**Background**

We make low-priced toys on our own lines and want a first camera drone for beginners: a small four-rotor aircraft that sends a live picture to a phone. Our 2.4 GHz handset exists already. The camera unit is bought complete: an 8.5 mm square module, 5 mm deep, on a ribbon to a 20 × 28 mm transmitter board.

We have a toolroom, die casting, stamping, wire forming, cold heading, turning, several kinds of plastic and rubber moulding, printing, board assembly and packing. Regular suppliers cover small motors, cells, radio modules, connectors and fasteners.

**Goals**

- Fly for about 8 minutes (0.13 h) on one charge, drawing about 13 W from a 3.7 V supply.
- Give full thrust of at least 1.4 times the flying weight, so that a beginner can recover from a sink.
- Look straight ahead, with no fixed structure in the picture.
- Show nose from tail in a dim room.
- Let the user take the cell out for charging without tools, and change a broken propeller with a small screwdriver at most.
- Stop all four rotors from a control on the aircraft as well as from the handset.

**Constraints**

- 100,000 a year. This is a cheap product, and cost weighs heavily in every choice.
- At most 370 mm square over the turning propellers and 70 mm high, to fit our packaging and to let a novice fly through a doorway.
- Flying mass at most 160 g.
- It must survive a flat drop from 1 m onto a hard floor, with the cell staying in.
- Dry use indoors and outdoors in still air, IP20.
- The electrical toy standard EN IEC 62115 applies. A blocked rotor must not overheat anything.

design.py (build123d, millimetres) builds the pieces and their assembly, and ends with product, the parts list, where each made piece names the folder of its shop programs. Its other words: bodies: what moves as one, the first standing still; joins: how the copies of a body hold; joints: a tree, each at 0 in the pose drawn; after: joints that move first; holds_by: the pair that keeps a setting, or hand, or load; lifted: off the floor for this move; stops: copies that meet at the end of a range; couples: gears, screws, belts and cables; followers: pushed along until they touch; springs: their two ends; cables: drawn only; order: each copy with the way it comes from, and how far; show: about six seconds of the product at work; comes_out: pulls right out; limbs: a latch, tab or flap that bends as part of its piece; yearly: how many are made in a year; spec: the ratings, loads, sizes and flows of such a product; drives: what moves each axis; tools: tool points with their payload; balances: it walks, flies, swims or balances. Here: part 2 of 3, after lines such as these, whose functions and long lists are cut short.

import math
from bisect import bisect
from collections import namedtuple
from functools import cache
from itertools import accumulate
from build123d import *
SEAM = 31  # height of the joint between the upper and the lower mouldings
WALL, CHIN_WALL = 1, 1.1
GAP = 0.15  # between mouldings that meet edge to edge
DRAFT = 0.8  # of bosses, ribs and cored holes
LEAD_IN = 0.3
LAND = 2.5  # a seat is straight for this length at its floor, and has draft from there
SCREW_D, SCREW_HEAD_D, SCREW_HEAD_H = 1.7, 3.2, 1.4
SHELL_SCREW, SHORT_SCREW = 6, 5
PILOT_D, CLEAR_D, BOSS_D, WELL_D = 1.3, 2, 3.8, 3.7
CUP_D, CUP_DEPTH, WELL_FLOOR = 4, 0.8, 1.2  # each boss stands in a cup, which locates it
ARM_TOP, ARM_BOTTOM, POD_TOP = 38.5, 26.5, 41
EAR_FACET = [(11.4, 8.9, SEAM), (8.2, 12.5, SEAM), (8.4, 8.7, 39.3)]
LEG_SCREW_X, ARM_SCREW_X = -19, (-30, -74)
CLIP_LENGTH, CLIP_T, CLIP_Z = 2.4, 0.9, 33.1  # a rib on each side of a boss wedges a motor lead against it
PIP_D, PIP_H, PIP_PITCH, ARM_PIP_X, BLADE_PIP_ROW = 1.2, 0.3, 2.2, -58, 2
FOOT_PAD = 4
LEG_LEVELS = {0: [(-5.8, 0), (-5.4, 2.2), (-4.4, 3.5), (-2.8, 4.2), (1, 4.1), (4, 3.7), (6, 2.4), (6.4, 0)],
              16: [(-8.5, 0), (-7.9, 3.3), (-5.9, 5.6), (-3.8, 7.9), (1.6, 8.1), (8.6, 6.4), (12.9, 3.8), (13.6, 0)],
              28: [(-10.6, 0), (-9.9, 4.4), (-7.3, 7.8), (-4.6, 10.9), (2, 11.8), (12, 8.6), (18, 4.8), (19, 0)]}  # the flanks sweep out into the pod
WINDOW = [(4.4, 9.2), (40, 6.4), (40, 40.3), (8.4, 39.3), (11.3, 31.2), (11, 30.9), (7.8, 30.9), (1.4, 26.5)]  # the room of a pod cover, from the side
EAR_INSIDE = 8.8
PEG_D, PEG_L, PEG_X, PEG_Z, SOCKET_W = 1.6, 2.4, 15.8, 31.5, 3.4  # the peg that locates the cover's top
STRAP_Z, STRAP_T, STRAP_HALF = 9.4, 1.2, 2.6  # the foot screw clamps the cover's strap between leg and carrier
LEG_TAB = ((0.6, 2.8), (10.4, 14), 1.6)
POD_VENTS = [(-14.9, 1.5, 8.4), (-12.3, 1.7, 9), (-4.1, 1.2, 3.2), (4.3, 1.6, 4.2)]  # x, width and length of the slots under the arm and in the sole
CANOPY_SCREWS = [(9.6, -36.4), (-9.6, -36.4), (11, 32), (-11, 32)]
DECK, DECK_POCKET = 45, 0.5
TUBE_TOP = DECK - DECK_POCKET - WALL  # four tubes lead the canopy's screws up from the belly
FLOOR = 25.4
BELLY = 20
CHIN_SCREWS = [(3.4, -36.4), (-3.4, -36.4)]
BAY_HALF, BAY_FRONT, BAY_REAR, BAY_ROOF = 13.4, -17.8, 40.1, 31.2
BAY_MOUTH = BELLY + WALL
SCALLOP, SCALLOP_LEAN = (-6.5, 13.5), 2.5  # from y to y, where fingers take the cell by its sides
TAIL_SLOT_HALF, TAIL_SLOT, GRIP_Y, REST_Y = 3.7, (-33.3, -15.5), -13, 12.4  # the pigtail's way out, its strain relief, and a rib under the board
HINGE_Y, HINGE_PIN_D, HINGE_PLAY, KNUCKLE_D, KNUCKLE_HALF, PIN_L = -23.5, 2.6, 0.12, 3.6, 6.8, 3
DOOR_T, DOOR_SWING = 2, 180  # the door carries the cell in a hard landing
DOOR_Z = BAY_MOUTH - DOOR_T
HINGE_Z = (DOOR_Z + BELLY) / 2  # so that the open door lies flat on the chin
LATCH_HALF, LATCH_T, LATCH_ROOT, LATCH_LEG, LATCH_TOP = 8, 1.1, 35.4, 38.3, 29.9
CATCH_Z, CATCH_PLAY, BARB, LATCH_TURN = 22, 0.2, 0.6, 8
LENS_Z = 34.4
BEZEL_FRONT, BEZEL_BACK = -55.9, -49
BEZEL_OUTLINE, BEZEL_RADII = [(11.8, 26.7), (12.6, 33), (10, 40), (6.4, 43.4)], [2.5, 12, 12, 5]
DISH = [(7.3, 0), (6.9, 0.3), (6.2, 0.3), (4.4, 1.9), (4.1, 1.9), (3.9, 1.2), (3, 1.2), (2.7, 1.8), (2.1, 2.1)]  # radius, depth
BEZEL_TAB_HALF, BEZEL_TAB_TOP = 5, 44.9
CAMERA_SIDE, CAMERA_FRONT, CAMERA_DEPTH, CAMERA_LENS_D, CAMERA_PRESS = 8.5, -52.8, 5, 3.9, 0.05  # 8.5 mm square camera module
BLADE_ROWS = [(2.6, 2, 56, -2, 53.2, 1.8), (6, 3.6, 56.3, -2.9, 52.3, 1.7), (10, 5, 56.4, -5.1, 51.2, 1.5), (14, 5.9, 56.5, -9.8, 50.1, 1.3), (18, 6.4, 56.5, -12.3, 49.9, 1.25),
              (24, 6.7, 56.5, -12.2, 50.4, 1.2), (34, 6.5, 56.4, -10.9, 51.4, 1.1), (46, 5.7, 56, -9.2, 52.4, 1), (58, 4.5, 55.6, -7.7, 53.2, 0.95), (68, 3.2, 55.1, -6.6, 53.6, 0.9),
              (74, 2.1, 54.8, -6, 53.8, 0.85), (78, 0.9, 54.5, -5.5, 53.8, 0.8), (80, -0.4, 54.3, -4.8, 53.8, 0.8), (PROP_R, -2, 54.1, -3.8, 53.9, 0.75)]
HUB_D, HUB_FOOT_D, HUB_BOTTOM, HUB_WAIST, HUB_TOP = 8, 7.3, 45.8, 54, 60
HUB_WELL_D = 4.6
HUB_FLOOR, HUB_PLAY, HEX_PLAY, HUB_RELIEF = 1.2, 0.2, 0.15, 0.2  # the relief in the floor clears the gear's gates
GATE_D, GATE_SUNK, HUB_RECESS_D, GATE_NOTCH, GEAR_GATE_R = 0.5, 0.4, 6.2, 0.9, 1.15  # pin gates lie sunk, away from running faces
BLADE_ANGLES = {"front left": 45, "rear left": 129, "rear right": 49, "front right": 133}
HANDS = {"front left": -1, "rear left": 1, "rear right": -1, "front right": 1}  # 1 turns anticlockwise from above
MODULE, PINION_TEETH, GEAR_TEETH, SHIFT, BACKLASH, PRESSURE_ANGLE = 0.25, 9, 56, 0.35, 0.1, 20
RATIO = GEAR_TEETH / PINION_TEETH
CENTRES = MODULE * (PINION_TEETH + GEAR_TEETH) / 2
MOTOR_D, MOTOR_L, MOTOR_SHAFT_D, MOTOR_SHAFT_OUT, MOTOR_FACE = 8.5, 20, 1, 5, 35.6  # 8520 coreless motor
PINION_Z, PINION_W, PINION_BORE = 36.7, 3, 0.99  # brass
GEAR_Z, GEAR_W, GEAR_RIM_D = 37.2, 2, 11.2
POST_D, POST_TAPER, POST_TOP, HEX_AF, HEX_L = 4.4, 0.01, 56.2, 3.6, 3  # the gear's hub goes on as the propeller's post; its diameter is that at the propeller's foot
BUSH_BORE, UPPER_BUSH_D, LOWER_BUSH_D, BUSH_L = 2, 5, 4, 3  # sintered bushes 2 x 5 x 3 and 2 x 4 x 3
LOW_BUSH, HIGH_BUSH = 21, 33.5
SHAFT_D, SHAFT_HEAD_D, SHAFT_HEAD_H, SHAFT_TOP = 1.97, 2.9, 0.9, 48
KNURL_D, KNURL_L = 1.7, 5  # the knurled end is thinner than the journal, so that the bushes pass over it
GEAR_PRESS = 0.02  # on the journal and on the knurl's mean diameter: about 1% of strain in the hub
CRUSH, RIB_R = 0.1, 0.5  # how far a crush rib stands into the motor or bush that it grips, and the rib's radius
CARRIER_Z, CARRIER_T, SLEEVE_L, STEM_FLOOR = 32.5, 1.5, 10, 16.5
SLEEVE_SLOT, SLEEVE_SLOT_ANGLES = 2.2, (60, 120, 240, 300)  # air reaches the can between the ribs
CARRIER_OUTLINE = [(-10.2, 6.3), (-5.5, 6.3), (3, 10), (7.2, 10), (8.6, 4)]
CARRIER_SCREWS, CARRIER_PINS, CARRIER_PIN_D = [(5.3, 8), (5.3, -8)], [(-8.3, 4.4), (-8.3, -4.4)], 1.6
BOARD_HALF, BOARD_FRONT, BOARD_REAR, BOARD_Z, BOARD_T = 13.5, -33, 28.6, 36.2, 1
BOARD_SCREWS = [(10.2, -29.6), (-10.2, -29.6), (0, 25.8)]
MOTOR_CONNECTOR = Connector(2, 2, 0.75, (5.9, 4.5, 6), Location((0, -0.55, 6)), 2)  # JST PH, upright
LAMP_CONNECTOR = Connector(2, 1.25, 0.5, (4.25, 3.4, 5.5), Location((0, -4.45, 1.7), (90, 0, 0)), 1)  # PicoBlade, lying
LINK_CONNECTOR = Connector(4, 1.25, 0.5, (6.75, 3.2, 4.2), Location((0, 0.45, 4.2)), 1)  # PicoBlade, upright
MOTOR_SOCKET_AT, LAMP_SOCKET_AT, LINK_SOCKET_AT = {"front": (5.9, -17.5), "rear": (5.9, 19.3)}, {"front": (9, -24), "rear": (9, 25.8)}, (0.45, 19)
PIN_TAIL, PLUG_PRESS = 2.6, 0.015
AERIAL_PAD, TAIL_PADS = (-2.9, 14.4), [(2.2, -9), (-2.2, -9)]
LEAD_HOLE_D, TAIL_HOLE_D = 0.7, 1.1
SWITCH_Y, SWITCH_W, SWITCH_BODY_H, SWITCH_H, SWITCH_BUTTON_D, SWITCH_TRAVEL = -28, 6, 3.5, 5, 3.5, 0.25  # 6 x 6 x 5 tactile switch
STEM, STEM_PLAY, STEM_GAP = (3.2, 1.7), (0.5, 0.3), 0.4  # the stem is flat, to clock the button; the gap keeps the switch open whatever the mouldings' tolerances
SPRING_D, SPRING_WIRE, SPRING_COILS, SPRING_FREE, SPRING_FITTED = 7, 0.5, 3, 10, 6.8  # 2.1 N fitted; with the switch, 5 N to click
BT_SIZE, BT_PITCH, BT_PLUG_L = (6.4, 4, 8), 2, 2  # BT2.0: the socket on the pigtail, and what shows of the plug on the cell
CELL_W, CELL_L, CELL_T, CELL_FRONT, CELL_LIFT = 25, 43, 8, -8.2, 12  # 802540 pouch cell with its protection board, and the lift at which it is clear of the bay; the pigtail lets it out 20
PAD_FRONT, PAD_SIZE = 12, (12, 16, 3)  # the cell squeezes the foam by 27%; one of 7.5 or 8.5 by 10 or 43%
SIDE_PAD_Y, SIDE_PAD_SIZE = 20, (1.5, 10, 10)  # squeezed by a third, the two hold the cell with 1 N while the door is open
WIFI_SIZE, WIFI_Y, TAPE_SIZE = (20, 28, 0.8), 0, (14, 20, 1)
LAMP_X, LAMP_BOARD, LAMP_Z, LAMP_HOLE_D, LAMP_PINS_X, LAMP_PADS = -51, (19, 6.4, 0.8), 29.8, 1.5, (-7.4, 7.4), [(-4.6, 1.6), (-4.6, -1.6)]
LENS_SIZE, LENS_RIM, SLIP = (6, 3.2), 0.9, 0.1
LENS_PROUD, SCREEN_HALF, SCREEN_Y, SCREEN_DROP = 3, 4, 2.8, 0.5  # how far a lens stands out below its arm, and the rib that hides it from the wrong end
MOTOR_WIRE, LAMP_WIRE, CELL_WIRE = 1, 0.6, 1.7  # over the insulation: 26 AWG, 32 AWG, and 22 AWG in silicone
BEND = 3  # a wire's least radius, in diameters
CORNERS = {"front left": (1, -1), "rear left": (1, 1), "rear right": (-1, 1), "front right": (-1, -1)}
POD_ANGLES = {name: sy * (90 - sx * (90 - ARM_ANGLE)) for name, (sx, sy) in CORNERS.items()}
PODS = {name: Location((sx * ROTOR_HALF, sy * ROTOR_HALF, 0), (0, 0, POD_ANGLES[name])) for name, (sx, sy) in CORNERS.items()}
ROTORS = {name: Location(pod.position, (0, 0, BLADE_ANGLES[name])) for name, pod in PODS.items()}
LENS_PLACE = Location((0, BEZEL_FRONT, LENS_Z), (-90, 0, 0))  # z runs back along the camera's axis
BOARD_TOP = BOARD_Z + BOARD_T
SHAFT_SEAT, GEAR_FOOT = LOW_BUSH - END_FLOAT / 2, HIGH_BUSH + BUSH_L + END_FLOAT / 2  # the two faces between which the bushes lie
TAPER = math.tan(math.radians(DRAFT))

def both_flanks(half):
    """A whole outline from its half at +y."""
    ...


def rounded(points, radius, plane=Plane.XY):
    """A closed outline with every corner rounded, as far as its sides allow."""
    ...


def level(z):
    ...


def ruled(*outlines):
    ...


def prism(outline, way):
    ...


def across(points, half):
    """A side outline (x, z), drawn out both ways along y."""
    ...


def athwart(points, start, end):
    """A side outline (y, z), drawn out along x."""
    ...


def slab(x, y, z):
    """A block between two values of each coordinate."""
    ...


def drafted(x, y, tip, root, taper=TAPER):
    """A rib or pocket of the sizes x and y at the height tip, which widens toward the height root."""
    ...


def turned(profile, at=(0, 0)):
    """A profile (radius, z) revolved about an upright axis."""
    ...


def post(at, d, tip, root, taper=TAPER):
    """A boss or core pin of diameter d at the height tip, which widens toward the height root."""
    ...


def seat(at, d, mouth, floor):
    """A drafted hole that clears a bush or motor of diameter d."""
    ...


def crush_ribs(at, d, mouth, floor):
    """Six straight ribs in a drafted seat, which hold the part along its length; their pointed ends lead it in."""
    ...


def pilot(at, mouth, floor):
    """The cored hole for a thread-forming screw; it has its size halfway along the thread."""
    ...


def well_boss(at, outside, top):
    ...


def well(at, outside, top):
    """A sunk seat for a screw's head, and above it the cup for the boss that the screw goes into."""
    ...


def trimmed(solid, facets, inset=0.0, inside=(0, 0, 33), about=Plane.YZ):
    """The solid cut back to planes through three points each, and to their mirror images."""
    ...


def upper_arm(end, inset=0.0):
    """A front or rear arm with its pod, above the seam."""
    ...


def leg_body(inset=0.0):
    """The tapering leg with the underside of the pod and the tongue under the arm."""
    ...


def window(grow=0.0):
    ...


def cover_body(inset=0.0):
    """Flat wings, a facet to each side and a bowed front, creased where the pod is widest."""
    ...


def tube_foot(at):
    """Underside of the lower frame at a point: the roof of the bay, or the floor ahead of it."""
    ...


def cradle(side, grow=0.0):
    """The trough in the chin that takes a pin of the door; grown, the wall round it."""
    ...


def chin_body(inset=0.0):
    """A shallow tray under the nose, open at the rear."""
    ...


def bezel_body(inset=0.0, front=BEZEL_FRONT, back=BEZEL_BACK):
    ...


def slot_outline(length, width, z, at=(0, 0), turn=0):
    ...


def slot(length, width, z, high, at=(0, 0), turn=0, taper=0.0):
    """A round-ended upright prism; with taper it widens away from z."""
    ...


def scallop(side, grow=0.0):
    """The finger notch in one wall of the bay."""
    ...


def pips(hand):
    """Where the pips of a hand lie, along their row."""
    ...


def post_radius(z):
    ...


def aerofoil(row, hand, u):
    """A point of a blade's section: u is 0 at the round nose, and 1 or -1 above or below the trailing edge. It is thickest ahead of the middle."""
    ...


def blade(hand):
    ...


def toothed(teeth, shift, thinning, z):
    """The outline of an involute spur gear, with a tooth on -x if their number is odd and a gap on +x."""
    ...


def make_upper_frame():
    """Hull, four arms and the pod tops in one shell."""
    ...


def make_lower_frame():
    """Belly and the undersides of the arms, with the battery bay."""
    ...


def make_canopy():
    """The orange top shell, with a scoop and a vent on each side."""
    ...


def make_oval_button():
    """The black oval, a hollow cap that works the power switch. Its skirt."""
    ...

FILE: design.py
def make_bezel():
    """The dark nose, with stepped rings round the lens and the camera's pocket behind."""
    depth, shoulder, pocket = BEZEL_BACK - BEZEL_FRONT, CAMERA_FRONT - BEZEL_FRONT, (CAMERA_SIDE - CAMERA_PRESS) / 2
    with BuildPart() as bezel:
        add(bezel_body())
        fillet(bezel.faces().sort_by(Axis.Y)[0].edges(), 0.7)
        add(bezel_body(1.2 * WALL, BEZEL_FRONT + 1.3 * WALL, BEZEL_BACK + 1), mode=Mode.SUBTRACT)
        # tabs that stand in the lower frame and the canopy
        add([slab((-BEZEL_TAB_HALF, BEZEL_TAB_HALF), (BEZEL_BACK - WALL, BEZEL_BACK), z) for z in ((FLOOR, BEZEL_OUTLINE[0][1] + 0.4), (BEZEL_OUTLINE[-1][1] - 0.4, BEZEL_TAB_TOP))])
        # camera pocket
        add(LENS_PLACE * turned([(0, WALL / 2), (DISH[0][0], WALL / 2), (DISH[0][0] - 0.2, WALL + 0.6), (pocket + 0.7, shoulder), (0, shoulder)]))
        add(LENS_PLACE * drafted((-pocket - 1.2, pocket + 1.2), (-pocket - 1.2, pocket + 1.2), depth, WALL / 2))
        add(LENS_PLACE * slab((-pocket, pocket), (-pocket, pocket), (shoulder, shoulder + LAND)), mode=Mode.SUBTRACT)
        add(LENS_PLACE * drafted((-pocket, pocket), (-pocket, pocket), shoulder + LAND, depth, 0.12), mode=Mode.SUBTRACT)
        add(LENS_PLACE * turned([(0, 0), *DISH, (DISH[-1][0], shoulder), (0, shoulder)]), mode=Mode.SUBTRACT)
    return bezel.part


def make_chin():
    """The orange tray under the camera. Its rear end carries the door's pins, and its underside stops the open door."""
    with BuildPart() as chin:
        add(chin_body())
        add(chin_body(CHIN_WALL), mode=Mode.SUBTRACT)
        add([well_boss(at, BELLY, FLOOR) for at in CHIN_SCREWS])
        add([well(at, BELLY, FLOOR) for at in CHIN_SCREWS], mode=Mode.SUBTRACT)
        # holes under the canopy's front screws
        add([post(at, WELL_D + 0.4, BELLY + 2, BELLY - 1) for at in CANOPY_SCREWS if tube_foot(at) == FLOOR], mode=Mode.SUBTRACT)
        # cradles for the door's pins and a notch for its knuckle
        add([cradle(side, CHIN_WALL) for side in (1, -1)])
        add([cradle(side) for side in (1, -1)], mode=Mode.SUBTRACT)
        add(slab((-KNUCKLE_HALF - 0.25, KNUCKLE_HALF + 0.25), (HINGE_Y - KNUCKLE_D / 2 - 0.8, 0), (BELLY - 4, FLOOR)), mode=Mode.SUBTRACT)
    return chin.part


def make_battery_door():
    """Hinged at the front and held by a folded spring latch at the rear."""
    half, front, rear = BAY_HALF + WALL, BAY_FRONT - WALL, BAY_REAR + WALL
    face = LATCH_LEG + LATCH_T
    with BuildPart() as door:
        with BuildSketch(level(DOOR_Z)):
            with Locations((0, (front + rear) / 2)):
                RectangleRounded(2 * half, rear - front, 1)
            with Locations((0, HINGE_Y)):
                Rectangle(2 * KNUCKLE_HALF, front - HINGE_Y + 1, align=(Align.CENTER, Align.MIN))
            with Locations((0, LATCH_ROOT + LATCH_T)):
                Rectangle(2 * LATCH_HALF + 2.4, 10, align=(Align.CENTER, Align.MIN), mode=Mode.SUBTRACT)
        extrude(amount=DOOR_T)
        # knuckle and pins
        with Locations(Location((0, HINGE_Y, HINGE_Z), (0, 90, 0))):
            Cylinder(KNUCKLE_D / 2, 2 * KNUCKLE_HALF)
            Cylinder(HINGE_PIN_D / 2, 2 * (KNUCKLE_HALF + PIN_L))
        chamfer([door.faces().sort_by(Axis.X).filter_by(lambda f: f.center().Y < front - 1 and f.geom_type == GeomType.PLANE)[k].edge() for k in (0, -1)], LEAD_IN)
        # ribs that centre it in the bay, and two flanges that shut the finger notches and stiffen it
        add([slab((side * (BAY_HALF - 0.8), side * (BAY_HALF - 0.1)), (SIDE_PAD_Y + SIDE_PAD_SIZE[1] / 2 + 1, LATCH_ROOT - 2), (BAY_MOUTH - 0.5, BAY_MOUTH + 1)) for side in (1, -1)])
        add([scallop(side, -0.4) & drafted((side * (BAY_HALF + 0.05), side * (half - 0.08)), SCALLOP, FLOOR, DOOR_Z) for side in (1, -1)])
        # latch: up from the plate, over in a round that slides past the cell, and down to a thumb tab
        loop = drafted((-LATCH_HALF, LATCH_HALF), (LATCH_ROOT, face), LATCH_TOP, DOOR_Z)
        loop = loop.fillet(LATCH_T + 0.6, loop.faces().sort_by(Axis.Z)[-1].edges().filter_by(Axis.X))
        loop += slab((-LATCH_HALF, LATCH_HALF), (LATCH_LEG + 0.1, face + 0.1), (DOOR_Z - 1, DOOR_Z + 0.5))
        fold = drafted((-LATCH_HALF - 1, LATCH_HALF + 1), (LATCH_ROOT + LATCH_T, LATCH_LEG), LATCH_TOP - LATCH_T, DOOR_Z - 1)
        add(loop - fold.fillet(0.6, fold.faces().sort_by(Axis.Z)[-1].edges().filter_by(Axis.X)))
        tip, z = BAY_REAR + TAPER * (BAY_ROOF - CATCH_Z) + BARB, CATCH_Z + CATCH_PLAY
        add(athwart([(face - 0.3, z), (tip, z), (tip, z + 0.5), (face - 0.3, z + 3.8)], -LATCH_HALF + 0.2, LATCH_HALF - 0.2))
    return door.part


def along_peg(feature):
    """A feature drawn along z, laid inward from the mouth of the peg's socket."""
    return Location((PEG_X, 0, PEG_Z), (0, -90, 0)) * feature


def peg_socket():
    return along_peg(post((0, 0), PEG_D + 2 * SLIP, PEG_L + 0.3, -0.5, 0))


def make_leg():
    """The lower half of a pod: a hollow foot, open toward the cover, with a tongue that runs under the arm."""
    ears = [drafted((WINDOW[-1][0] - WALL, 20), (side * EAR_INSIDE, side * 16), SEAM + 1, 20) for side in (1, -1)]
    with BuildPart() as leg:
        add(trimmed(leg_body(), [EAR_FACET], about=Plane.XZ))
        fillet(leg.faces().sort_by(Axis.Z)[0].edges(), 0.6)
        add(leg_body(WALL).cut(*ears), mode=Mode.SUBTRACT)
        add(window(GAP), mode=Mode.SUBTRACT)
        # screw wells in the tongue and in the foot, where a pad ties the well to both walls
        add([well_boss((LEG_SCREW_X, 0), ARM_BOTTOM, SEAM), well_boss((0, 0), 0, STRAP_Z), drafted((-2.2, 2.2), (-6, 6), FOOT_PAD, WALL / 2) & leg_body(WALL / 2)])
        add([well((LEG_SCREW_X, 0), ARM_BOTTOM, SEAM), well((0, 0), 0, STRAP_Z + CUP_DEPTH)], mode=Mode.SUBTRACT)
        # air goes through the leg, past the motor, by slots in the sole and under the arm
        add([slot(length, width, ARM_BOTTOM + 1.5 if x < LEG_LEVELS[0][0][0] else FOOT_PAD, -6, (x, 0), 90, TAPER) for x, width, length in POD_VENTS], mode=Mode.SUBTRACT)
        # two tabs stand inside the upper frame and take knocks from the side
        x, y, high = LEG_TAB
        tab = slab(x, y, (SEAM, SEAM + high)) & upper_arm("front", WALL + GAP)
        add([tab, tab.mirror(Plane.XZ)])
    return leg.part


def make_pod_cover():
    """The faceted orange shield over the motor."""
    r = PEG_D / 2
    with BuildPart() as cover:
        add(cover_body())
        add(cover_body(WALL), mode=Mode.SUBTRACT)
        add(window(), mode=Mode.INTERSECT)
        # the peg, whose shoulder takes knocks into the carrier
        add(along_peg(turned([(0, PEG_L), (r - LEAD_IN, PEG_L), (r, PEG_L - LEAD_IN), (r, -0.1), (r + 0.4, -0.1), (r + 0.5, -6), (0, -6)])) & cover_body(WALL / 2))
        # the strap with its lead-in
        middle, half = STRAP_Z + STRAP_T / 2, [(-STRAP_HALF, 0.4), (0.6 - STRAP_HALF, STRAP_T / 2 - 0.04), (14, STRAP_T / 2 + 0.12)]
        plan = prism(rounded(both_flanks([(-STRAP_HALF - 0.1, STRAP_HALF), (14, STRAP_HALF + 0.25)]), 2, level(STRAP_Z - 1)), (0, 0, STRAP_T + 2))
        add(across([(x, middle + z) for x, z in both_flanks(half)], 4) & plan & (cover_body(WALL / 2) + slab((-5, 5), (-4, 4), (STRAP_Z - 1, STRAP_Z + 3))))
        with Locations((0, 0, STRAP_Z)):
            Cylinder(CLEAR_D / 2, 4 * STRAP_T, mode=Mode.SUBTRACT)
        # a rib under the motor's rim keeps it in its seat on a hard landing
        add(slab((CENTRES + 2.2, 14), (-WALL / 2, WALL / 2), (middle, MOTOR_FACE - MOTOR_L - 0.3)) & cover_body(WALL / 2))
    return cover.part


def make_carrier():
    """Holds the motor and both bushes at the gears' centre distance."""
    top, parting = CARRIER_Z + CARRIER_T, CARRIER_Z + CARRIER_T / 2
    low, high, sleeve, motor = LOWER_BUSH_D / 2 + 1.05, UPPER_BUSH_D / 2 + 1.1, MOTOR_D / 2 + 1.15, (CENTRES, 0)
    foot, pocket, crest = STRAP_Z + STRAP_T, SHAFT_SEAT - SHAFT_HEAD_H - 0.6, HIGH_BUSH + BUSH_L - 0.2
    with BuildPart() as carrier:
        add(prism(rounded(both_flanks(CARRIER_OUTLINE), 1.5, level(CARRIER_Z)), (0, 0, CARRIER_T)))
        add(turned([(0, foot), (BOSS_D / 2 + 0.2, foot), (BOSS_D / 2 + 0.35, pocket - 2), (low, LOW_BUSH - WALL), (low + 0.15, CARRIER_Z - 1.5), (high, CARRIER_Z), (high + 0.02, parting), (high - 0.05, crest), (0, crest)]))
        add(turned([(0, MOTOR_FACE - SLEEVE_L), (sleeve, MOTOR_FACE - SLEEVE_L), (sleeve + 0.12, parting), (sleeve + 0.05, MOTOR_FACE + 0.1), (sleeve - 0.6, crest + 0.1), (0, crest + 0.1)], motor))
        add(drafted((CENTRES, PEG_X), (-SOCKET_W / 2, SOCKET_W / 2), PEG_Z - SOCKET_W / 2, parting))
        # the motor's seat is a ring with a cage under it
        can = (motor, MOTOR_D, MOTOR_FACE - SLEEVE_L, MOTOR_FACE)
        add([seat(*can), post(motor, MOTOR_D - 2.5, MOTOR_FACE - 1, MOTOR_FACE + 2, 0)], mode=Mode.SUBTRACT)
        add([Location(motor, turn) * drafted((0, sleeve + 0.5), (-SLEEVE_SLOT / 2, SLEEVE_SLOT / 2), CARRIER_Z - 0.8, MOTOR_FACE - SLEEVE_L - 1) for turn in SLEEVE_SLOT_ANGLES], mode=Mode.SUBTRACT)
        # one stepped core forms both bush seats and the pocket for the shaft's head
        add([seat((0, 0), UPPER_BUSH_D, crest + 1, HIGH_BUSH), seat((0, 0), LOWER_BUSH_D, HIGH_BUSH + 1, LOW_BUSH), post((0, 0), SHAFT_HEAD_D + 0.3, pocket, LOW_BUSH + 1), post((0, 0), 2, STEM_FLOOR, LOW_BUSH, 0.04)], mode=Mode.SUBTRACT)
        add([*crush_ribs(*can), *crush_ribs((0, 0), UPPER_BUSH_D, crest, HIGH_BUSH), *crush_ribs((0, 0), LOWER_BUSH_D, LOW_BUSH + BUSH_L + 1, LOW_BUSH)])
        # the foot screw's pilot runs through, so that a pin can back the shaft while the gear is pressed on
        add([pilot((0, 0), foot, STEM_FLOOR + 0.5), peg_socket()], mode=Mode.SUBTRACT)
        with Locations(level(top)):
            with Locations(*CARRIER_SCREWS):
                Hole(CLEAR_D / 2, 2)
            with Locations(*CARRIER_PINS):
                Hole(CARRIER_PIN_D / 2 + 0.05, 2)
    return carrier.part


def make_main_gear():
    """56 teeth on a long post, whose hexagon drives the propeller and takes its screw. It is."""
    middle, shoulder, neck = GEAR_Z + GEAR_W / 2, POST_TOP - HEX_L, SHAFT_TOP - KNURL_L + 0.4
    journal, knurl = (SHAFT_D - GEAR_PRESS) / 2, (KNURL_D - GEAR_PRESS) / 2
    with BuildPart() as gear:
        extrude(toothed(GEAR_TEETH, -SHIFT, BACKLASH, GEAR_Z), GEAR_W, dir=(0, 0, 1))
        with Locations((0, 0, GEAR_Z), (0, 0, GEAR_Z + GEAR_W)):
            Cylinder(GEAR_RIM_D / 2, GEAR_W - WALL, mode=Mode.SUBTRACT)
        add(turned([(0, GEAR_FOOT), (POST_D / 2 - 0.2, GEAR_FOOT), (post_radius(middle), middle), (post_radius(shoulder), shoulder), (0, shoulder)]))
        with BuildSketch(level(shoulder)):
            RegularPolygon(HEX_AF / 2, 6, major_radius=False)
        extrude(amount=HEX_L)
        chamfer(gear.faces().sort_by(Axis.Z)[-1].edges(), 0.1)
        # stepped bore for the shaft, and the screw's pilot
        add(turned([(0, GEAR_FOOT), (journal + LEAD_IN, GEAR_FOOT), (journal, GEAR_FOOT + LEAD_IN), (journal, neck), (knurl, neck + 0.4), (knurl, SHAFT_TOP + 0.4), (0, SHAFT_TOP + 0.4)]), mode=Mode.SUBTRACT)
        add(pilot((0, 0), POST_TOP, SHAFT_TOP + 0.4 + WALL), mode=Mode.SUBTRACT)
        # three notches, in the middle of three flats, take the gates
        with Locations((0, 0, POST_TOP)):
            with PolarLocations(HEX_AF / 2, 3, 90):
                Box(HEX_AF - PILOT_D / 2, GATE_NOTCH, 2 * GATE_SUNK, mode=Mode.SUBTRACT)
    return gear.part


def propeller(hand):
    hub, floor, shoulder = HUB_D / 2, POST_TOP + HUB_FLOOR, POST_TOP - HEX_L + 0.3
    pip = aerofoil(BLADE_ROWS[BLADE_PIP_ROW], hand, 0.55)
    with BuildPart() as prop:
        with BuildSketch(Plane.XZ):
            with BuildLine():
                Polyline((HUB_WELL_D / 2 + 0.55, HUB_TOP), (0, HUB_TOP), (0, HUB_BOTTOM), (HUB_FOOT_D / 2, HUB_BOTTOM), (hub - 0.05, HUB_WAIST - 4), (hub, HUB_WAIST), (hub - 0.05, HUB_TOP - 2.5))
                ThreePointArc((hub - 0.05, HUB_TOP - 2.5), (hub - 0.35, HUB_TOP - 1.1), (HUB_WELL_D / 2 + 0.55, HUB_TOP))
            make_face()
        revolve(axis=Axis.Z)
        with PolarLocations(0, 2):
            add(blade(hand))
            add([Location((pip.X + along, pip.Y), 90 * hand) * post((0, 0), PIP_D, pip.Z + PIP_H, pip.Z - 0.8, 0.1) for along in pips(hand)])
        # well for the screw's head
        add(post((0, 0), HUB_WELL_D, floor, HUB_TOP + 1) + post((0, 0), CLEAR_D, POST_TOP - 1, floor + 1, 0), mode=Mode.SUBTRACT)
        # a recess for the gates, then bore and hexagon for the gear's post
        sunk, r = HUB_BOTTOM + GATE_SUNK, lambda z: post_radius(z) + HUB_PLAY / 2
        add(turned([(0, HUB_BOTTOM), (HUB_RECESS_D / 2, HUB_BOTTOM), (HUB_RECESS_D / 2 - 0.05, sunk), (r(sunk), sunk), (r(shoulder), shoulder), (0, shoulder)]), mode=Mode.SUBTRACT)
        with BuildSketch(level(POST_TOP)):
            RegularPolygon((HEX_AF + HEX_PLAY) / 2, 6, major_radius=False)
        extrude(amount=-HEX_L, mode=Mode.SUBTRACT)
        with Locations((0, 0, POST_TOP)):
            Cylinder(GEAR_GATE_R + 0.6 * GATE_D, 2 * HUB_RELIEF, mode=Mode.SUBTRACT)
        # three ribs take up the bore's play and centre the hub on the post
        rib = turned([(0, 0), (RIB_R - 0.2, 0), (RIB_R, 1), (RIB_R, shoulder - sunk), (0, shoulder - sunk)])
        with PolarLocations(0, 3, 90):
            add(Location((post_radius(sunk + 0.2) + RIB_R, 0, sunk + 0.2), (0, -math.degrees(POST_TAPER), 0)) * rib)
    return prop.part


def make_propeller_cw():
    return propeller(-1)


def make_propeller_ccw():
    return propeller(1)


def make_lamp_lens():
    """Lies in the window under an arm and stands out below it, where it is matt to throw light sideways."""
    (length, width), top = LENS_SIZE, LAMP_Z - SLIP - ARM_BOTTOM - WALL
    with BuildPart() as lens:
        with BuildSketch():
            SlotOverall(length + 2 * LENS_RIM, width + 2 * LENS_RIM)
        extrude(amount=WALL)
        with BuildSketch(level(WALL)):
            with GridLocations(0, width + LENS_RIM, 1, 2):
                Rectangle(length - width, LENS_RIM)
        extrude(amount=top - WALL)
        # the part that stands out, with draft for its matt finish and a blunted end
        foot = -WALL - LENS_PROUD
        add(ruled(*(slot_outline(length - 2 * less, width - 2 * less, z) for z, less in ((foot, SLIP + 0.6), (foot + 0.6, SLIP + 0.07), (0, SLIP)))))
    return lens.part


# ---------------------------------------------------------------- other made pieces


def make_rotor_shaft():
    """A headed pin: the head carries the lift into the lower bush, and the knurled end holds the gear."""
    # the knurl is drawn smooth
    head, journal, knurl, neck, bottom = SHAFT_HEAD_D / 2, SHAFT_D / 2, KNURL_D / 2, SHAFT_TOP - KNURL_L, SHAFT_SEAT - SHAFT_HEAD_H
    with BuildPart() as shaft:
        with BuildSketch(Plane.XZ):
            Polygon((0, bottom), (head - 0.2, bottom), (head, bottom + 0.2), (head, SHAFT_SEAT), (journal, SHAFT_SEAT), (journal, neck - 0.4), (knurl, neck),
                    (knurl, SHAFT_TOP - LEAD_IN), (knurl - 0.15, SHAFT_TOP), (0, SHAFT_TOP), align=None)
        revolve(axis=Axis.Z)
    return shaft.part


def make_button_spring():
    with BuildPart() as spring:
        with BuildSketch():
            Circle(SPRING_D / 2)
            Circle(SPRING_D / 2 - SPRING_WIRE, mode=Mode.SUBTRACT)
        extrude(amount=SPRING_FITTED)
    return spring.part


def sockets(places):
    """The places of four sockets on the flight board, by arm; each faces its own side."""
    return {name: Location((sx * places[name.split()[0]][0], places[name.split()[0]][1], BOARD_TOP), (0, 0, 90 * sx)) for name, (sx, _) in CORNERS.items()}


def poles(connector):
    """Where the poles lie along a connector, from the first."""
    return [connector.pitch * (k - (connector.poles - 1) / 2) for k in range(connector.poles)]


def pin_holes(connector, place):
    return [tuple((place * Pos(x, 0)).position)[:2] for x in poles(connector)]


MOTOR_SOCKETS, LAMP_SOCKETS, LINK_SOCKET = sockets(MOTOR_SOCKET_AT), sockets(LAMP_SOCKET_AT), Location((*LINK_SOCKET_AT, BOARD_TOP), (0, 0, 90))
BOARD_CORNER = 2


def make_flight_board():
    with BuildPart() as board:
        with BuildSketch():
            with Locations((0, (BOARD_FRONT + BOARD_REAR) / 2)):
                RectangleRounded(2 * BOARD_HALF, BOARD_REAR - BOARD_FRONT, BOARD_CORNER)
            holes = [(CLEAR_D, BOARD_SCREWS), (LEAD_HOLE_D, [AERIAL_PAD]), (TAIL_HOLE_D, TAIL_PADS)]
            for connector, places in ((MOTOR_CONNECTOR, MOTOR_SOCKETS.values()), (LAMP_CONNECTOR, LAMP_SOCKETS.values()), (LINK_CONNECTOR, [LINK_SOCKET])):
                holes += [(connector.hole, pin_holes(connector, place)) for place in places]
            for d, places in holes:
                with Locations(*places):
                    Circle(d / 2, mode=Mode.SUBTRACT)
        extrude(amount=BOARD_T)
    return board.part


def make_lamp_board():
    with BuildPart() as board:
        with BuildSketch():
            Rectangle(*LAMP_BOARD[:2])
            with Locations(*[(x, 0) for x in LAMP_PINS_X]):
                Circle(LAMP_HOLE_D / 2, mode=Mode.SUBTRACT)
            with Locations(*LAMP_PADS):
                Circle(LEAD_HOLE_D / 2, mode=Mode.SUBTRACT)
        extrude(amount=LAMP_BOARD[2])
    return board.part



UP = (Align.CENTER, Align.CENTER, Align.MIN)
DOWN = (Align.CENTER, Align.CENTER, Align.MAX)


def make_screw(length):
    """A thread-forming screw: a pan head with a cross recess."""
    r, point = SCREW_D / 2, 1.3
    with BuildPart() as screw:
        Cylinder(SCREW_HEAD_D / 2, SCREW_HEAD_H, align=UP)
        fillet(screw.edges().sort_by(Axis.Z)[-1], 0.6)
        add(turned([(0, 0), (r, 0), (r, point - length), (r - point / 2, -length), (0, -length)]))
        with Locations((0, 0, SCREW_HEAD_H)):
            for turn in (0, 90):
                Box(1.8, 0.45, 1.6, rotation=(0, 0, turn), mode=Mode.SUBTRACT)
    return screw.part


def make_bush(d):
    with BuildPart() as bush:
        Cylinder(d / 2, BUSH_L, align=UP)
        Hole(BUSH_BORE / 2)
        chamfer(bush.edges().filter_by(GeomType.CIRCLE), 0.1)
    return bush.part


def make_pinion():
    """Nine brass teeth, pressed on the motor's shaft."""
    with BuildPart() as pinion:
        extrude(toothed(PINION_TEETH, SHIFT, 0, 0), PINION_W, dir=(0, 0, 1))
        Cylinder(PINION_BORE / 2, 3 * PINION_W, mode=Mode.SUBTRACT)
    return pinion.part


def make_motor_can():
    with BuildPart() as can:
        Cylinder(MOTOR_D / 2, MOTOR_L, align=DOWN)
        fillet(can.edges().group_by(Axis.Z)[-1], 0.4)
        Cylinder(1.5, 0.5, align=UP)  # nose of the front bearing
        with Locations((0, 0, -MOTOR_L)):
            Cylinder(MOTOR_D / 2 - 0.5, 0.8, mode=Mode.SUBTRACT)  # the brush plate lies inside the rim
        with Locations((0, 0, 0.5)):
            Hole(MOTOR_SHAFT_D / 2 + 0.03, MOTOR_L - 1.5)
    return can.part


def make_motor_shaft():
    with BuildPart() as shaft:
        with Locations((0, 0, MOTOR_SHAFT_OUT)):
            Cylinder(MOTOR_SHAFT_D / 2, MOTOR_SHAFT_OUT + MOTOR_L - 3, align=DOWN)
        chamfer(shaft.edges().group_by(Axis.Z)[-1], 0.1)
    return shaft.part


def make_camera():
    """Sensor, holder and lens barrel; z runs back from the holder's face."""
    with BuildPart() as camera:
        Box(CAMERA_SIDE, CAMERA_SIDE, CAMERA_DEPTH, align=UP)
        chamfer(camera.edges().filter_by(Axis.Z), 0.4)
        r = CAMERA_LENS_D / 2
        add(turned([(0, 0), (r, 0), (r, -0.9), (r - 0.4, -0.9), (r - 0.8, -0.5), (r - 1.3, -0.75), (0, -0.85)]))
    return camera.part


def make_wifi_board():
    """The camera's transmitter, with its shield, ribbon socket and lead socket."""
    width, length, thick = WIFI_SIZE
    with BuildPart() as board:
        Box(width, length, thick, align=UP)
        for (x, y), size in (((0, 0), (14, 13, 1.8)), ((3.5, 2 - length / 2), (11, 3.6, 1.2)), ((0, length / 2 - 2.2), (8, 4.2, 2.6)), ((-6, 3.5 - length / 2), (3.2, 2.5, 0.8))):
            with Locations((x, y, thick)):
                Box(*size, align=UP)
    return board.part


def make_foam_tape():
    with BuildPart() as tape:
        Box(*TAPE_SIZE, align=UP)
    return tape.part


def make_battery_pad():
    """Soft foam on the bay's roof, which presses the cell on the door."""
    with BuildPart() as pad:
        Box(*PAD_SIZE, align=DOWN)
    return pad.part


def make_side_pad():
    with BuildPart() as pad:
        Box(*SIDE_PAD_SIZE, align=(Align.MAX, Align.CENTER, Align.MAX))
    return pad.part


def make_battery():
    with BuildPart() as cell:
        Box(CELL_W, CELL_L, CELL_T, align=(Align.CENTER, Align.MIN, Align.MIN))
        fillet(cell.edges().filter_by(Axis.Y), 2)
        chamfer(cell.faces().filter_by(Axis.Y).edges(), 0.6)
    return cell.part


def plug_nose(size, grow=0.0):
    """The polarised part of a plug, from the socket's mouth down: one corner is cut off."""
    x, y = size[0] / 2 - 0.5 + grow, size[1] / 2 - 0.5 + grow
    return prism(Wire.make_polygon([(-x, -y, 0), (x - 0.8, -y, 0), (x, 0.8 - y, 0), (x, y, 0), (-x, y, 0)]), (0, 0, -min(size[2] - 1.2, 4.5)))


def make_plug(size, proud):
    with BuildPart() as plug:
        Box(*size[:2], proud, align=UP)
        add(plug_nose(size, PLUG_PRESS))  # a friction fit
    return plug.part


def make_board_socket(connector):
    with BuildPart() as socket:
        with Locations(connector.mouth):
            Box(*connector.size, align=DOWN)
        add(connector.mouth * plug_nose(connector.size), mode=Mode.SUBTRACT)
        with Locations(*[(x, 0) for x in poles(connector)]):
            Cylinder(connector.hole / 2 - 0.05, PIN_TAIL, align=DOWN)
    return socket.part


def make_battery_socket():
    """On the free end of the pigtail, with grooves for the fingers."""
    with BuildPart() as socket:
        Box(*BT_SIZE, align=DOWN)
        add(plug_nose(BT_SIZE), mode=Mode.SUBTRACT)
        with Locations(*[(side * BT_SIZE[0] / 2, 0, z - BT_SIZE[2]) for side in (1, -1) for z in (1.2, 2.4)]):
            Box(0.6, BT_SIZE[1], 0.6, mode=Mode.SUBTRACT)
    return socket.part

def make_switch_body():
    with BuildPart() as body:
        Box(SWITCH_W, SWITCH_W, SWITCH_BODY_H, align=UP)
        with Locations((0, 0, SWITCH_BODY_H)):
            Hole(SWITCH_BUTTON_D / 2 + 0.1, 0.8 + SWITCH_TRAVEL)
        with GridLocations(SWITCH_W + 1.4, 4.5, 2, 2):
            Box(1.6, 0.7, 0.3, align=UP)  # terminals
    return body.part


def make_switch_plunger():
    with BuildPart() as plunger:
        with Locations((0, 0, SWITCH_H)):
            Cylinder(SWITCH_BUTTON_D / 2, SWITCH_H - SWITCH_BODY_H + 0.8, align=DOWN)
        chamfer(plunger.edges().sort_by(Axis.Z)[-1], 0.15)
    return plunger.part


# ---------------------------------------------------------------- assembly

CLOCKWISE, ANTICLOCKWISE = ([name for name in PODS if HANDS[name] == hand] for hand in (-1, 1))
FRONT, REAR = ([name for name in PODS if end in name] for end in ("front", "rear"))
BT_PLACE = Location((0, CELL_FRONT - BT_PLUG_L, BAY_MOUTH + CELL_T / 2), (-90, 0, 0))  # the mouth of the pigtail's socket; z runs toward the cell
PINIONS = {name: pod * Location((CENTRES, 0, PINION_Z), (0, 0, (POD_ANGLES[name] - BLADE_ANGLES[name]) * RATIO)) for name, pod in PODS.items()}
WIFI_Z = DECK + TAPE_SIZE[2]
MOTOR_PLACE = Pos(CENTRES, 0, MOTOR_FACE)
LAMP_PLACE = Location((LAMP_X, 0, LAMP_Z + LAMP_BOARD[2]), (180, 0, 0))


def from_below(x, y, z):
    """The place of a screw that points up."""
    return Location((x, y, z), (180, 0, 0))


if __name__ == "__main__":
    leg, pod_cover, carrier, main_gear, pinion, rotor_shaft = make_leg(), make_pod_cover(), make_carrier(), make_main_gear(), make_pinion(), make_rotor_shaft()
    propeller_cw, propeller_ccw, lamp_lens, lamp_board = make_propeller_cw(), make_propeller_ccw(), make_lamp_lens(), make_lamp_board()
    upper_bush, lower_bush, motor_can, motor_shaft = make_bush(UPPER_BUSH_D), make_bush(LOWER_BUSH_D), make_motor_can(), make_motor_shaft()
    shell_screw, short_screw, side_pad = make_screw(SHELL_SCREW), make_screw(SHORT_SCREW), make_side_pad()
    motor_socket, lamp_socket, link_socket = (make_board_socket(kind) for kind in (MOTOR_CONNECTOR, LAMP_CONNECTOR, LINK_CONNECTOR))
    motor_plug, lamp_plug, link_plug = (make_plug(kind.size, kind.proud) for kind in (MOTOR_CONNECTOR, LAMP_CONNECTOR, LINK_CONNECTOR))
    head = CUP_DEPTH + WELL_FLOOR
    assembly = Compound(children=[
        Location() * make_upper_frame(),  # Upper frame-1
        Location() * make_lower_frame(),  # Lower frame-1
        Location() * make_canopy(),  # Canopy-1
        Location() * make_oval_button(),  # Oval button-1
        Pos(0, SWITCH_Y, DECK) * make_button_spring(),  # Button spring-1
        Location() * make_bezel(),  # Bezel-1
        Location() * make_chin(),  # Chin-1
        Location() * make_battery_door(),  # Battery door-1
        *[pod * leg for pod in PODS.values()],  # Leg
        *[pod * pod_cover for pod in PODS.values()],  # Pod cover
        *[pod * carrier for pod in PODS.values()],  # Carrier
        *[pod * Pos(0, 0, HIGH_BUSH) * upper_bush for pod in PODS.values()],  # Upper bush
        *[pod * Pos(0, 0, LOW_BUSH) * lower_bush for pod in PODS.values()],  # Lower bush
        *[PODS[name] * MOTOR_PLACE * motor_can for name in ANTICLOCKWISE],  # Motor CW
        *[PODS[name] * MOTOR_PLACE * motor_shaft for name in ANTICLOCKWISE],  # Motor CW shaft
        *[PODS[name] * MOTOR_PLACE * motor_can for name in CLOCKWISE],  # Motor CCW
        *[PODS[name] * MOTOR_PLACE * motor_shaft for name in CLOCKWISE],  # Motor CCW shaft
        *[place * pinion for place in PINIONS.values()],  # Pinion
        *[rotor * main_gear for rotor in ROTORS.values()],  # Main gear
        *[rotor * rotor_shaft for rotor in ROTORS.values()],  # Rotor shaft
        *[ROTORS[name] * propeller_cw for name in CLOCKWISE],  # Propeller CW
        *[ROTORS[name] * propeller_ccw for name in ANTICLOCKWISE],  # Propeller CCW
        *[rotor * Pos(0, 0, POST_TOP + HUB_FLOOR) * shell_screw for rotor in ROTORS.values()],  # Propeller screw
        *[pod * Pos(LAMP_X, 0, ARM_BOTTOM + WALL) * lamp_lens for pod in PODS.values()],  # Lamp lens
        *[PODS[name] * LAMP_PLACE * lamp_board for name in FRONT],  # Front lamp board
        *[PODS[name] * LAMP_PLACE * lamp_board for name in REAR],  # Rear lamp board
        Pos(0, 0, BOARD_Z) * make_flight_board(),  # Flight board-1
        Pos(0, SWITCH_Y, BOARD_TOP) * make_switch_body(),  # Power switch-1
        Pos(0, SWITCH_Y, BOARD_TOP) * make_switch_plunger(),  # Switch plunger-1
        *[place * motor_socket for place in MOTOR_SOCKETS.values()],  # Motor socket
        *[place * MOTOR_CONNECTOR.mouth * motor_plug for place in MOTOR_SOCKETS.values()],  # Motor plug
        *[place * lamp_socket for place in LAMP_SOCKETS.values()],  # Lamp socket
        *[place * LAMP_CONNECTOR.mouth * lamp_plug for place in LAMP_SOCKETS.values()],  # Lamp plug
        LINK_SOCKET * link_socket,  # Link socket-1
        LINK_SOCKET * LINK_CONNECTOR.mouth * link_plug,  # Link plug-1
        BT_PLACE * make_battery_socket(),  # Battery socket-1
        BT_PLACE * make_plug(BT_SIZE, BT_PLUG_L),  # Battery plug-1
        Pos(0, CELL_FRONT, BAY_MOUTH) * make_battery(),  # Battery-1
        Pos(0, PAD_FRONT + PAD_SIZE[1] / 2, BAY_ROOF) * make_battery_pad(),  # Battery pad-1
        *[Location((0, SIDE_PAD_Y), turn) * Location((BAY_HALF, 0, BAY_ROOF - 0.05), (0, -DRAFT, 0)) * side_pad for turn in (0, 180)],  # Side pad
        LENS_PLACE * Pos(0, 0, CAMERA_FRONT - BEZEL_FRONT) * make_camera(),  # Camera-1
        Pos(0, WIFI_Y, DECK) * make_foam_tape(),  # Foam tape-1
        Pos(0, WIFI_Y, WIFI_Z) * make_wifi_board(),  # Wi-Fi board-1
        *[pod * from_below(x, 0, SEAM - head) * shell_screw for pod in PODS.values() for x in ARM_SCREW_X],  # Frame screw
        *[pod * from_below(LEG_SCREW_X, 0, SEAM - head) * shell_screw for pod in PODS.values()],  # Leg screw
        *[pod * from_below(0, 0, STRAP_Z - WELL_FLOOR) * shell_screw for pod in PODS.values()],  # Foot screw
        *[pod * from_below(*at, CARRIER_Z) * shell_screw for pod in PODS.values() for at in CARRIER_SCREWS],  # Carrier screw
        *[from_below(*at, FLOOR - head) * shell_screw for at in CHIN_SCREWS],  # Chin screw
        *[from_below(*at, TUBE_TOP - WALL) * shell_screw for at in CANOPY_SCREWS],  # Canopy screw
        *[Pos(*at, BOARD_TOP) * short_screw for at in BOARD_SCREWS],  # Board screw
    ])


# ---------------------------------------------------------------- product

BUTTON_TRAVEL = STEM_GAP + SWITCH_TRAVEL
NUMBER = {name: k + 1 for k, name in enumerate(PODS)}
MOTOR = {name: ("Motor CW" if names is ANTICLOCKWISE else "Motor CCW", names.index(name) + 1) for names in (CLOCKWISE, ANTICLOCKWISE) for name in names}
MOTOR_CAN, MOTOR_SHAFT = ({name: f"{piece}{part}-{k}" for name, (piece, k) in MOTOR.items()} for part in ("", " shaft"))
PROPELLER = {name: f"Propeller {sense}-{names.index(name) + 1}" for sense, names in (("CW", CLOCKWISE), ("CCW", ANTICLOCKWISE)) for name in names}
LAMP = {name: f"{end} lamp board-{names.index(name) + 1}" for end, names in (("Front", FRONT), ("Rear", REAR)) for name in names}
CONNECTIONS = [*((use, k) for use in ("Motor", "Lamp") for k in NUMBER.values()), ("Link", 1)]
PADS = ["Battery pad-1", "Side pad-1", "Side pad-2"]
ABOVE, BELOW = (0, 0, 1), (0, 0, -1)
GREY, ORANGE, BLACK = "#3a4046 plastic", "#ff8a14 plastic", "#1b1d1f plastic"
MOTOR_NAME = "coreless motor 8.5 x 20, shaft 1, 3.7 V, 46000 rpm, 2 A"
SWITCH_NAME = "tactile switch 6 x 6 x 5, surface mount, 2.6 N"
CELL_NAME = "lithium polymer pouch cell 802540, 3.7 V, 600 mAh, 25C, with 10 A protection board, thermistor and BT2.0 plug on its end"


def copies(piece, count):
    return [f"{piece}-{k + 1}" for k in range(count)]


def spot(name, *point):
    """A point of an arm, in the product's frame."""
    return [round(v, 3) for v in (PODS[name] * Pos(*point)).position]


def outward(name):
    return [round(a - b, 4) for a, b in zip(spot(name, 1, 0, 0), spot(name, 0, 0, 0))]


def lead(d, colour, points, sheath="pvc", ends_on="frame"):
    """A wire from the frame, which runs straight from point to point and rounds each corner."""
    corners = [Vector(*p) for p in points]
    runs = [b - a for a, b in zip(corners, corners[1:])]
    through = [("frame", corners[0], runs[0])]
    for corner, before, after in zip(corners[1:], runs, runs[1:]):
        reach = max(BEND * d * math.tan(math.radians(before.get_angle(after)) / 2), 0.2 * min(before.length, after.length))
        through += [("frame", corner - before.normalized() * reach, before), ("frame", corner + after.normalized() * reach, after)]
    through.append((ends_on, corners[-1], runs[-1]))
    return {"d": d, "finish": f"{colour} {sheath}", "through": [[body, [round(v, 3) for v in at], [round(v, 4) for v in way.normalized()]] for body, at, way in through]}


def plug_ends(connector, place):
    """Where the wires enter a plug, from the first pole."""
    return [tuple((place * connector.mouth * Pos(x, 0, connector.proud)).position) for x in poles(connector)]


def motor_leads(name):
    """From the brush plate up the leg, through the arm's clips, past the board's edge and up through the deck; the loop over the plug is the slack for plugging."""
    (sx, sy), clip = CORNERS[name], (BOSS_D + MOTOR_WIRE) / 2 + 0.05
    wires = []
    for colour, (x, y, z) in zip(("red", "blue") if name in ANTICLOCKWISE else ("white", "black"), plug_ends(MOTOR_CONNECTOR, MOTOR_SOCKETS[name])):
        inner = abs(y) < abs(MOTOR_SOCKETS[name].position.Y)  # the wire nearer to the middle of the hull
        s = sx * sy * (-1 if inner else 1)
        run = [(CENTRES, 2.6 * s, MOTOR_FACE - MOTOR_L + 0.4), (CENTRES, 2.6 * s, 12.2), (2.8, 3.5 * s, 12.2), (-11.8, clip * s, CLIP_Z), (-79, clip * s, CLIP_Z)]
        edge = {"front": (15.8, y - 1), "rear": (16, y + 3)}[name.split()[0]]
        over, top = x + sx * (2 * BEND * MOTOR_WIRE + 0.2), z + 5
        loop = [(sx * edge[0], edge[1], CLIP_Z), (over, y, 43), (over, y, top), (x, y, top), (x, y, z)]
        wires.append(lead(MOTOR_WIRE, colour, [*(spot(name, *p) for p in run), *loop]))
    return wires


def lamp_leads(name):
    """From the lamp board along the lower frame, and up to the plug at the flight board's edge. Yellow is plus."""
    (sx, sy), (pad_x, pad_y) = CORNERS[name], LAMP_PADS[0]
    wires = []
    for colour, s, (x, y, z) in zip(("yellow", "green"), (-1, 1), plug_ends(LAMP_CONNECTOR, LAMP_SOCKETS[name])):
        run = [(LAMP_X + pad_x, pad_y * s, LAMP_Z + 0.4), (LAMP_X + pad_x, pad_y * s, 32.6), (-68, 3.7 * s, LAMP_Z), (-77, 3.7 * s, LAMP_Z)]
        rise = [(x + sx * 2.2, y, LAMP_Z), (x + sx * 2.2, y, z), (x, y, z)]
        wires.append(lead(LAMP_WIRE, colour, [*(spot(name, *p) for p in run), *rise]))
    return wires


def body_leads():
    socket_y, socket_z = WIFI_Y + WIFI_SIZE[1] / 2 - 0.1, WIFI_Z + WIFI_SIZE[2] + 1.3
    # the pigtail lies under the board, in the rib that grips it, and then in a loop, which opens as the cell is lifted out
    (_, mouth, low), high, turn = BT_PLACE.position, BOARD_Z - CELL_WIRE / 2, TAIL_SLOT[0] + 1
    battery = [lead(CELL_WIRE, colour, [(x, y, high), (x, turn, high), (pole, turn, low), (pole, mouth - BT_SIZE[2], low)], "silicone", "socket")
               for colour, (x, y), pole in zip(("red", "black"), TAIL_PADS, (BT_PITCH / 2, -BT_PITCH / 2))]
    link = [lead(LAMP_WIRE, colour, [(across_x, socket_y, socket_z), (across_x, y, socket_z), (x, y, z)])
            for colour, across_x, (x, y, z) in zip(("red", "black", "green", "white"), poles(LINK_CONNECTOR), plug_ends(LINK_CONNECTOR, LINK_SOCKET))]
    ribbon = lead(0.3, "amber", [(0, CAMERA_FRONT + CAMERA_DEPTH, LENS_Z + 2), (0, -45.6, LENS_Z + 2), (3.6, -42.2, DECK + 0.4), (6, -30, DECK + 0.4), (1.8, -20, WIFI_Z + 1.4),
                                 (3.5, WIFI_Y - WIFI_SIZE[1] / 2 + 0.2, WIFI_Z + 1.4)], "plastic")
    # the two aerials end free
    x, y = AERIAL_PAD
    aerial = lead(LAMP_WIRE, "white", [(x, y, BOARD_TOP - 0.5), (x, y, 41.8), (x, y + 27, 41.8)])
    wifi_aerial = lead(LAMP_WIRE, "black", [(8.5, WIFI_Y + 12, WIFI_Z + WIFI_SIZE[2]), (8.5, WIFI_Y + 12, 52.2), (10, WIFI_Y - 14, 52.2)])
    return [*battery, *link, ribbon, aerial, wifi_aerial]


def put(names, way, travel):
    return {"put": names if isinstance(names, list) else [names], "from": list(way), "travel": travel}


def drive_steps(name):
    k = NUMBER[name]
    return [
        {"group": f"{name} motor", "steps": [{"put": [MOTOR_CAN[name], MOTOR_SHAFT[name]]}, put(f"Pinion-{k}", ABOVE, 8)]},
        {"group": f"{name} drive", "steps": [{"put": [f"Carrier-{k}"]}, put(f"Rotor shaft-{k}", ABOVE, 20), put(f"Lower bush-{k}", ABOVE, 30), put(f"Upper bush-{k}", ABOVE, 18),
                                             put(f"@{name} motor", BELOW, 40), put(f"Main gear-{k}", ABOVE, 14)]},
        put(f"@{name} drive", BELOW, 40),
    ]


def made(folder, material, finish):
    return {"folder": folder, "material": material, "finish": finish}


product = {
    "name": "Toy camera quadcopter",
    "yearly": 100000,
    "pieces": {
        "Upper frame": made("upper_frame", "ABS", GREY),
        "Lower frame": made("lower_frame", "ABS", GREY),
        "Canopy": made("canopy", "ABS", ORANGE),
        "Oval button": made("oval_button", "ABS", BLACK),
        "Button spring": made("button_spring", "stainless steel 304", "stainless steel"),
        "Bezel": made("bezel", "ABS", "#2c3136 plastic"),
        "Chin": made("chin", "ABS", ORANGE),
        "Battery door": made("battery_door", "ABS", GREY),
        "Leg": made("leg", "ABS", GREY),
        "Pod cover": made("pod_cover", "ABS", ORANGE),
        "Carrier": made("carrier", "PA6", BLACK),
        "Main gear": made("main_gear", "acetal (POM)", "white plastic"),
        "Rotor shaft": made("rotor_shaft", "stainless steel 304", "stainless steel"),
        "Propeller CW": made("propeller_cw", "PP", "#24282b plastic"),
        "Propeller CCW": made("propeller_ccw", "PP", "#24282b plastic"),
        "Lamp lens": made("lamp_lens", "acrylic", "clear"),
        "Flight board": made("flight_board", "FR4", "green"),
        "Front lamp board": made("front_lamp_board", "FR4", "green"),
        "Rear lamp board": made("rear_lamp_board", "FR4", "green"),
        **{f"{place} bush": {"bought": f"sintered bronze bush {BUSH_BORE} x {d} x {BUSH_L}", "material": "sintered bronze", "finish": "bronze", "grams": grams}
           for place, d, grams in (("Upper", UPPER_BUSH_D, 0.33), ("Lower", LOWER_BUSH_D, 0.19))},
        "Pinion": {"bought": f"brass motor pinion, module {MODULE}, {PINION_TEETH} teeth, {PINION_W} wide, for a {MOTOR_SHAFT_D} mm shaft", "material": "brass", "finish": "brass", "grams": 0.09},
        **{f"Motor {sense}{part}": {"bought": f"{MOTOR_NAME}, {leads} leads", **data}
           for sense, leads in (("CW", "red and blue"), ("CCW", "black and white"))
           for part, data in (("", {"material": "steel, nickel plated", "finish": "nickel", "grams": 5.5}), (" shaft", {"material": "stainless steel", "finish": "steel", "grams": 0.14}))},
        "Power switch": {"bought": SWITCH_NAME, "material": "pa6", "finish": "black plastic", "grams": 0.25},
        "Switch plunger": {"bought": SWITCH_NAME, "material": "pom", "finish": "grey plastic", "grams": 0.03},
        "Battery": {"bought": CELL_NAME, "material": "foil pouch, lithium polymer", "finish": "silver foil", "grams": 16},
        "Battery plug": {"bought": CELL_NAME, "material": "pa6", "finish": "white plastic", "grams": 0.3},
        "Battery socket": {"bought": "BT2.0 socket on a 22 AWG silicone pigtail, 2 poles, polarised, 9 A", "material": "pa6", "finish": "white plastic", "grams": 0.4},
        **{f"{use} {part}": {"bought": f"{kind}, {form}", "material": "pa6", "finish": "white plastic", "grams": grams}
           for use, kind, header, grams in (("Motor", "JST PH 2.0 connector, 2 poles, keyed, 2 A", "upright board socket", 0.12), ("Lamp", "PicoBlade 1.25 connector, 2 poles, keyed, 1 A", "lying board socket", 0.05),
                                            ("Link", "PicoBlade 1.25 connector, 4 poles, keyed, 1 A", "upright board socket", 0.08))
           for part, form in (("socket", header), ("plug", "crimped plug"))},
        "Battery pad": {"bought": "self-adhesive soft polyurethane foam pad 16 x 12 x 3, 10 kPa at 40%", "material": "foam", "finish": "black foam", "grams": 0.03},
        "Side pad": {"bought": "self-adhesive soft polyurethane foam pad 10 x 10 x 1.5, 10 kPa at 40%", "material": "foam", "finish": "black foam", "grams": 0.01},
        "Foam tape": {"bought": "double-sided foam tape 20 x 14 x 1", "material": "foam", "finish": "white foam", "grams": 0.04},
        "Camera": {"bought": "camera module 640 x 480, fixed focus, 8.5 x 8.5, with ribbon", "material": "plastic, glass", "finish": "#0b0d10 plastic", "grams": 0.6},
        "Wi-Fi board": {"bought": "Wi-Fi video transmitter module 2.4 GHz, 3.7 V 0.8 W", "material": "FR4", "finish": "green", "grams": 2.4},
        "Propeller screw": {"bought": f"TAPPING {SCREW_D}x{SHELL_SCREW}", "finish": "blackened steel"},
        **{f"{place} screw": {"bought": f"TAPPING {SCREW_D}x{SHELL_SCREW}"} for place in ("Frame", "Leg", "Foot", "Carrier", "Chin", "Canopy")},
        "Board screw": {"bought": f"TAPPING {SCREW_D}x{SHORT_SCREW}"},
    },
    "bodies": {
        "frame": ["Upper frame-1"],
        **{f"{name} rotor": [PROPELLER[name], f"Rotor shaft-{k}", f"Main gear-{k}", f"Propeller screw-{k}"] for name, k in NUMBER.items()},
        **{f"{name} armature": [MOTOR_SHAFT[name], f"Pinion-{k}"] for name, k in NUMBER.items()},
        "door": ["Battery door-1"],
        "battery": ["Battery-1", "Battery plug-1"],
        "socket": ["Battery socket-1"],
        "button": ["Oval button-1"],
        "plunger": ["Switch plunger-1"],
    },
    "joins": [
        *([*pair, "press"] for name, k in NUMBER.items() for pair in (
            (f"Upper bush-{k}", f"Carrier-{k}"), (f"Lower bush-{k}", f"Carrier-{k}"), (MOTOR_CAN[name], f"Carrier-{k}"), (f"Pinion-{k}", MOTOR_SHAFT[name]), (f"Main gear-{k}", f"Rotor shaft-{k}"))),
        ["Camera-1", "Bezel-1", "press"],
        *([f"{use} socket-{k}", "Flight board-1", "solder"] for use, k in CONNECTIONS),
        *([f"{use} plug-{k}", f"{use} socket-{k}", "press"] for use, k in CONNECTIONS),  # sprung contacts hold each plug, and it pulls out by hand
        ["Power switch-1", "Flight board-1", "solder"],
        *([pad, "Lower frame-1", "glue"] for pad in PADS),
        ["Foam tape-1", "Upper frame-1", "glue"],
        ["Wi-Fi board-1", "Foam tape-1", "glue"],
    ],
    "joints": [
        *({"name": f"{name} rotor", "type": "hinge", "on": "frame", "moves": f"{name} rotor", "at": spot(name, 0, 0, HIGH_BUSH), "axis": [0, 0, HANDS[name]]} for name in PODS),
        *({"name": f"{name} motor", "type": "hinge", "on": "frame", "moves": f"{name} armature", "at": spot(name, CENTRES, 0, MOTOR_FACE), "axis": [0, 0, HANDS[name]]} for name in PODS),
        {"name": "battery door", "type": "hinge", "on": "frame", "moves": "door", "at": [0, HINGE_Y, HINGE_Z], "axis": [-1, 0, 0], "range": [0, DOOR_SWING],
         "after": {"latch": LATCH_TURN}, "holds_by": ["Battery door-1", "Lower frame-1"], "lifted": True},
        {"name": "battery", "type": "slide", "on": "frame", "moves": "battery", "at": [0, CELL_FRONT + CELL_L / 2, BAY_MOUTH], "axis": [0, 0, -1], "range": [0, CELL_LIFT],
         "after": {"latch": LATCH_TURN, "battery door": DOOR_SWING}, "comes_out": True, "holds_by": ["Battery-1", "Side pad-1"], "lifted": True},
        {"name": "battery plug", "type": "slide", "on": "battery", "moves": "socket", "at": list(BT_PLACE.position), "axis": [0, -1, 0], "range": [0, 6],
         "after": {"latch": LATCH_TURN, "battery door": DOOR_SWING, "battery": CELL_LIFT}, "comes_out": True, "holds_by": ["Battery socket-1", "Battery plug-1"], "lifted": True},
        {"name": "power button", "type": "slide", "on": "frame", "moves": "button", "at": [0, SWITCH_Y, DECK], "axis": [0, 0, -1], "range": [0, BUTTON_TRAVEL]},
        {"name": "switch", "type": "slide", "on": "frame", "moves": "plunger", "at": [0, SWITCH_Y, BOARD_TOP + SWITCH_H], "axis": [0, 0, -1], "range": [0, SWITCH_TRAVEL]},
    ],
    "limbs": [{"name": "latch", "of": "Battery door-1", "box": [[-LATCH_HALF - 0.5, LATCH_LEG - 0.5, DOOR_Z - 2], [LATCH_HALF + 0.5, BAY_REAR + 2, LATCH_TOP - LATCH_T - 0.1]],
               "at": [0, LATCH_LEG, LATCH_TOP - LATCH_T], "axis": [-1, 0, 0], "range": [0, LATCH_TURN]}],
    "stops": [
        {"joint": "battery door", "at": 0, "between": ["Battery door-1", "Lower frame-1"]},
        {"joint": "battery door", "at": DOOR_SWING, "between": ["Battery door-1", "Chin-1"]},
        {"joint": "power button", "at": 0, "between": ["Oval button-1", "Canopy-1"]},
    ],
    "springs": [{"copy": "Button spring-1", "from": ["frame", [0, SWITCH_Y, DECK]], "to": ["button", [0, SWITCH_Y, DECK + SPRING_FITTED]]}],
    "followers": [{"joint": "switch", "between": ["Switch plunger-1", "Oval button-1"], "toward": -1}],
    "couples": [{"follows": f"{name} motor", "drive": f"{name} rotor", "ratio": -RATIO, "between": [f"Pinion-{k}", f"Main gear-{k}"]} for name, k in NUMBER.items()],
    # Hover at 137 g is 4,000 rpm and 3.1 mN m, 0.9 A a motor. With 0.55 ohm in a winding, 0.075 in its transistor, shunt and leads and 0.073 in cell, plug and common transistor,
    # full throttle at 3.7 V is 5,100 rpm, 5 mN m and 1.3 A: 1.6 times the weight (1.5 at 3.55 V). A motor loses 0.7 W in hover, and warms by about 35 K.
    # The lift of 0.55 N passes through screw, gear and the shaft's head to the lower bush, whose press fit holds 20 N.
    "drives": [{"joint": f"{name} rotor", "by": [MOTOR_CAN[name], MOTOR_SHAFT[name]], "rated": 0.004, "peak": 0.007, "speed": 30600, "brake": False} for name in PODS],
    "tools": [{"on": "Camera-1", "at": [0, CAMERA_FRONT, LENS_Z], "payload_kg": 0}],
    "balances": True,
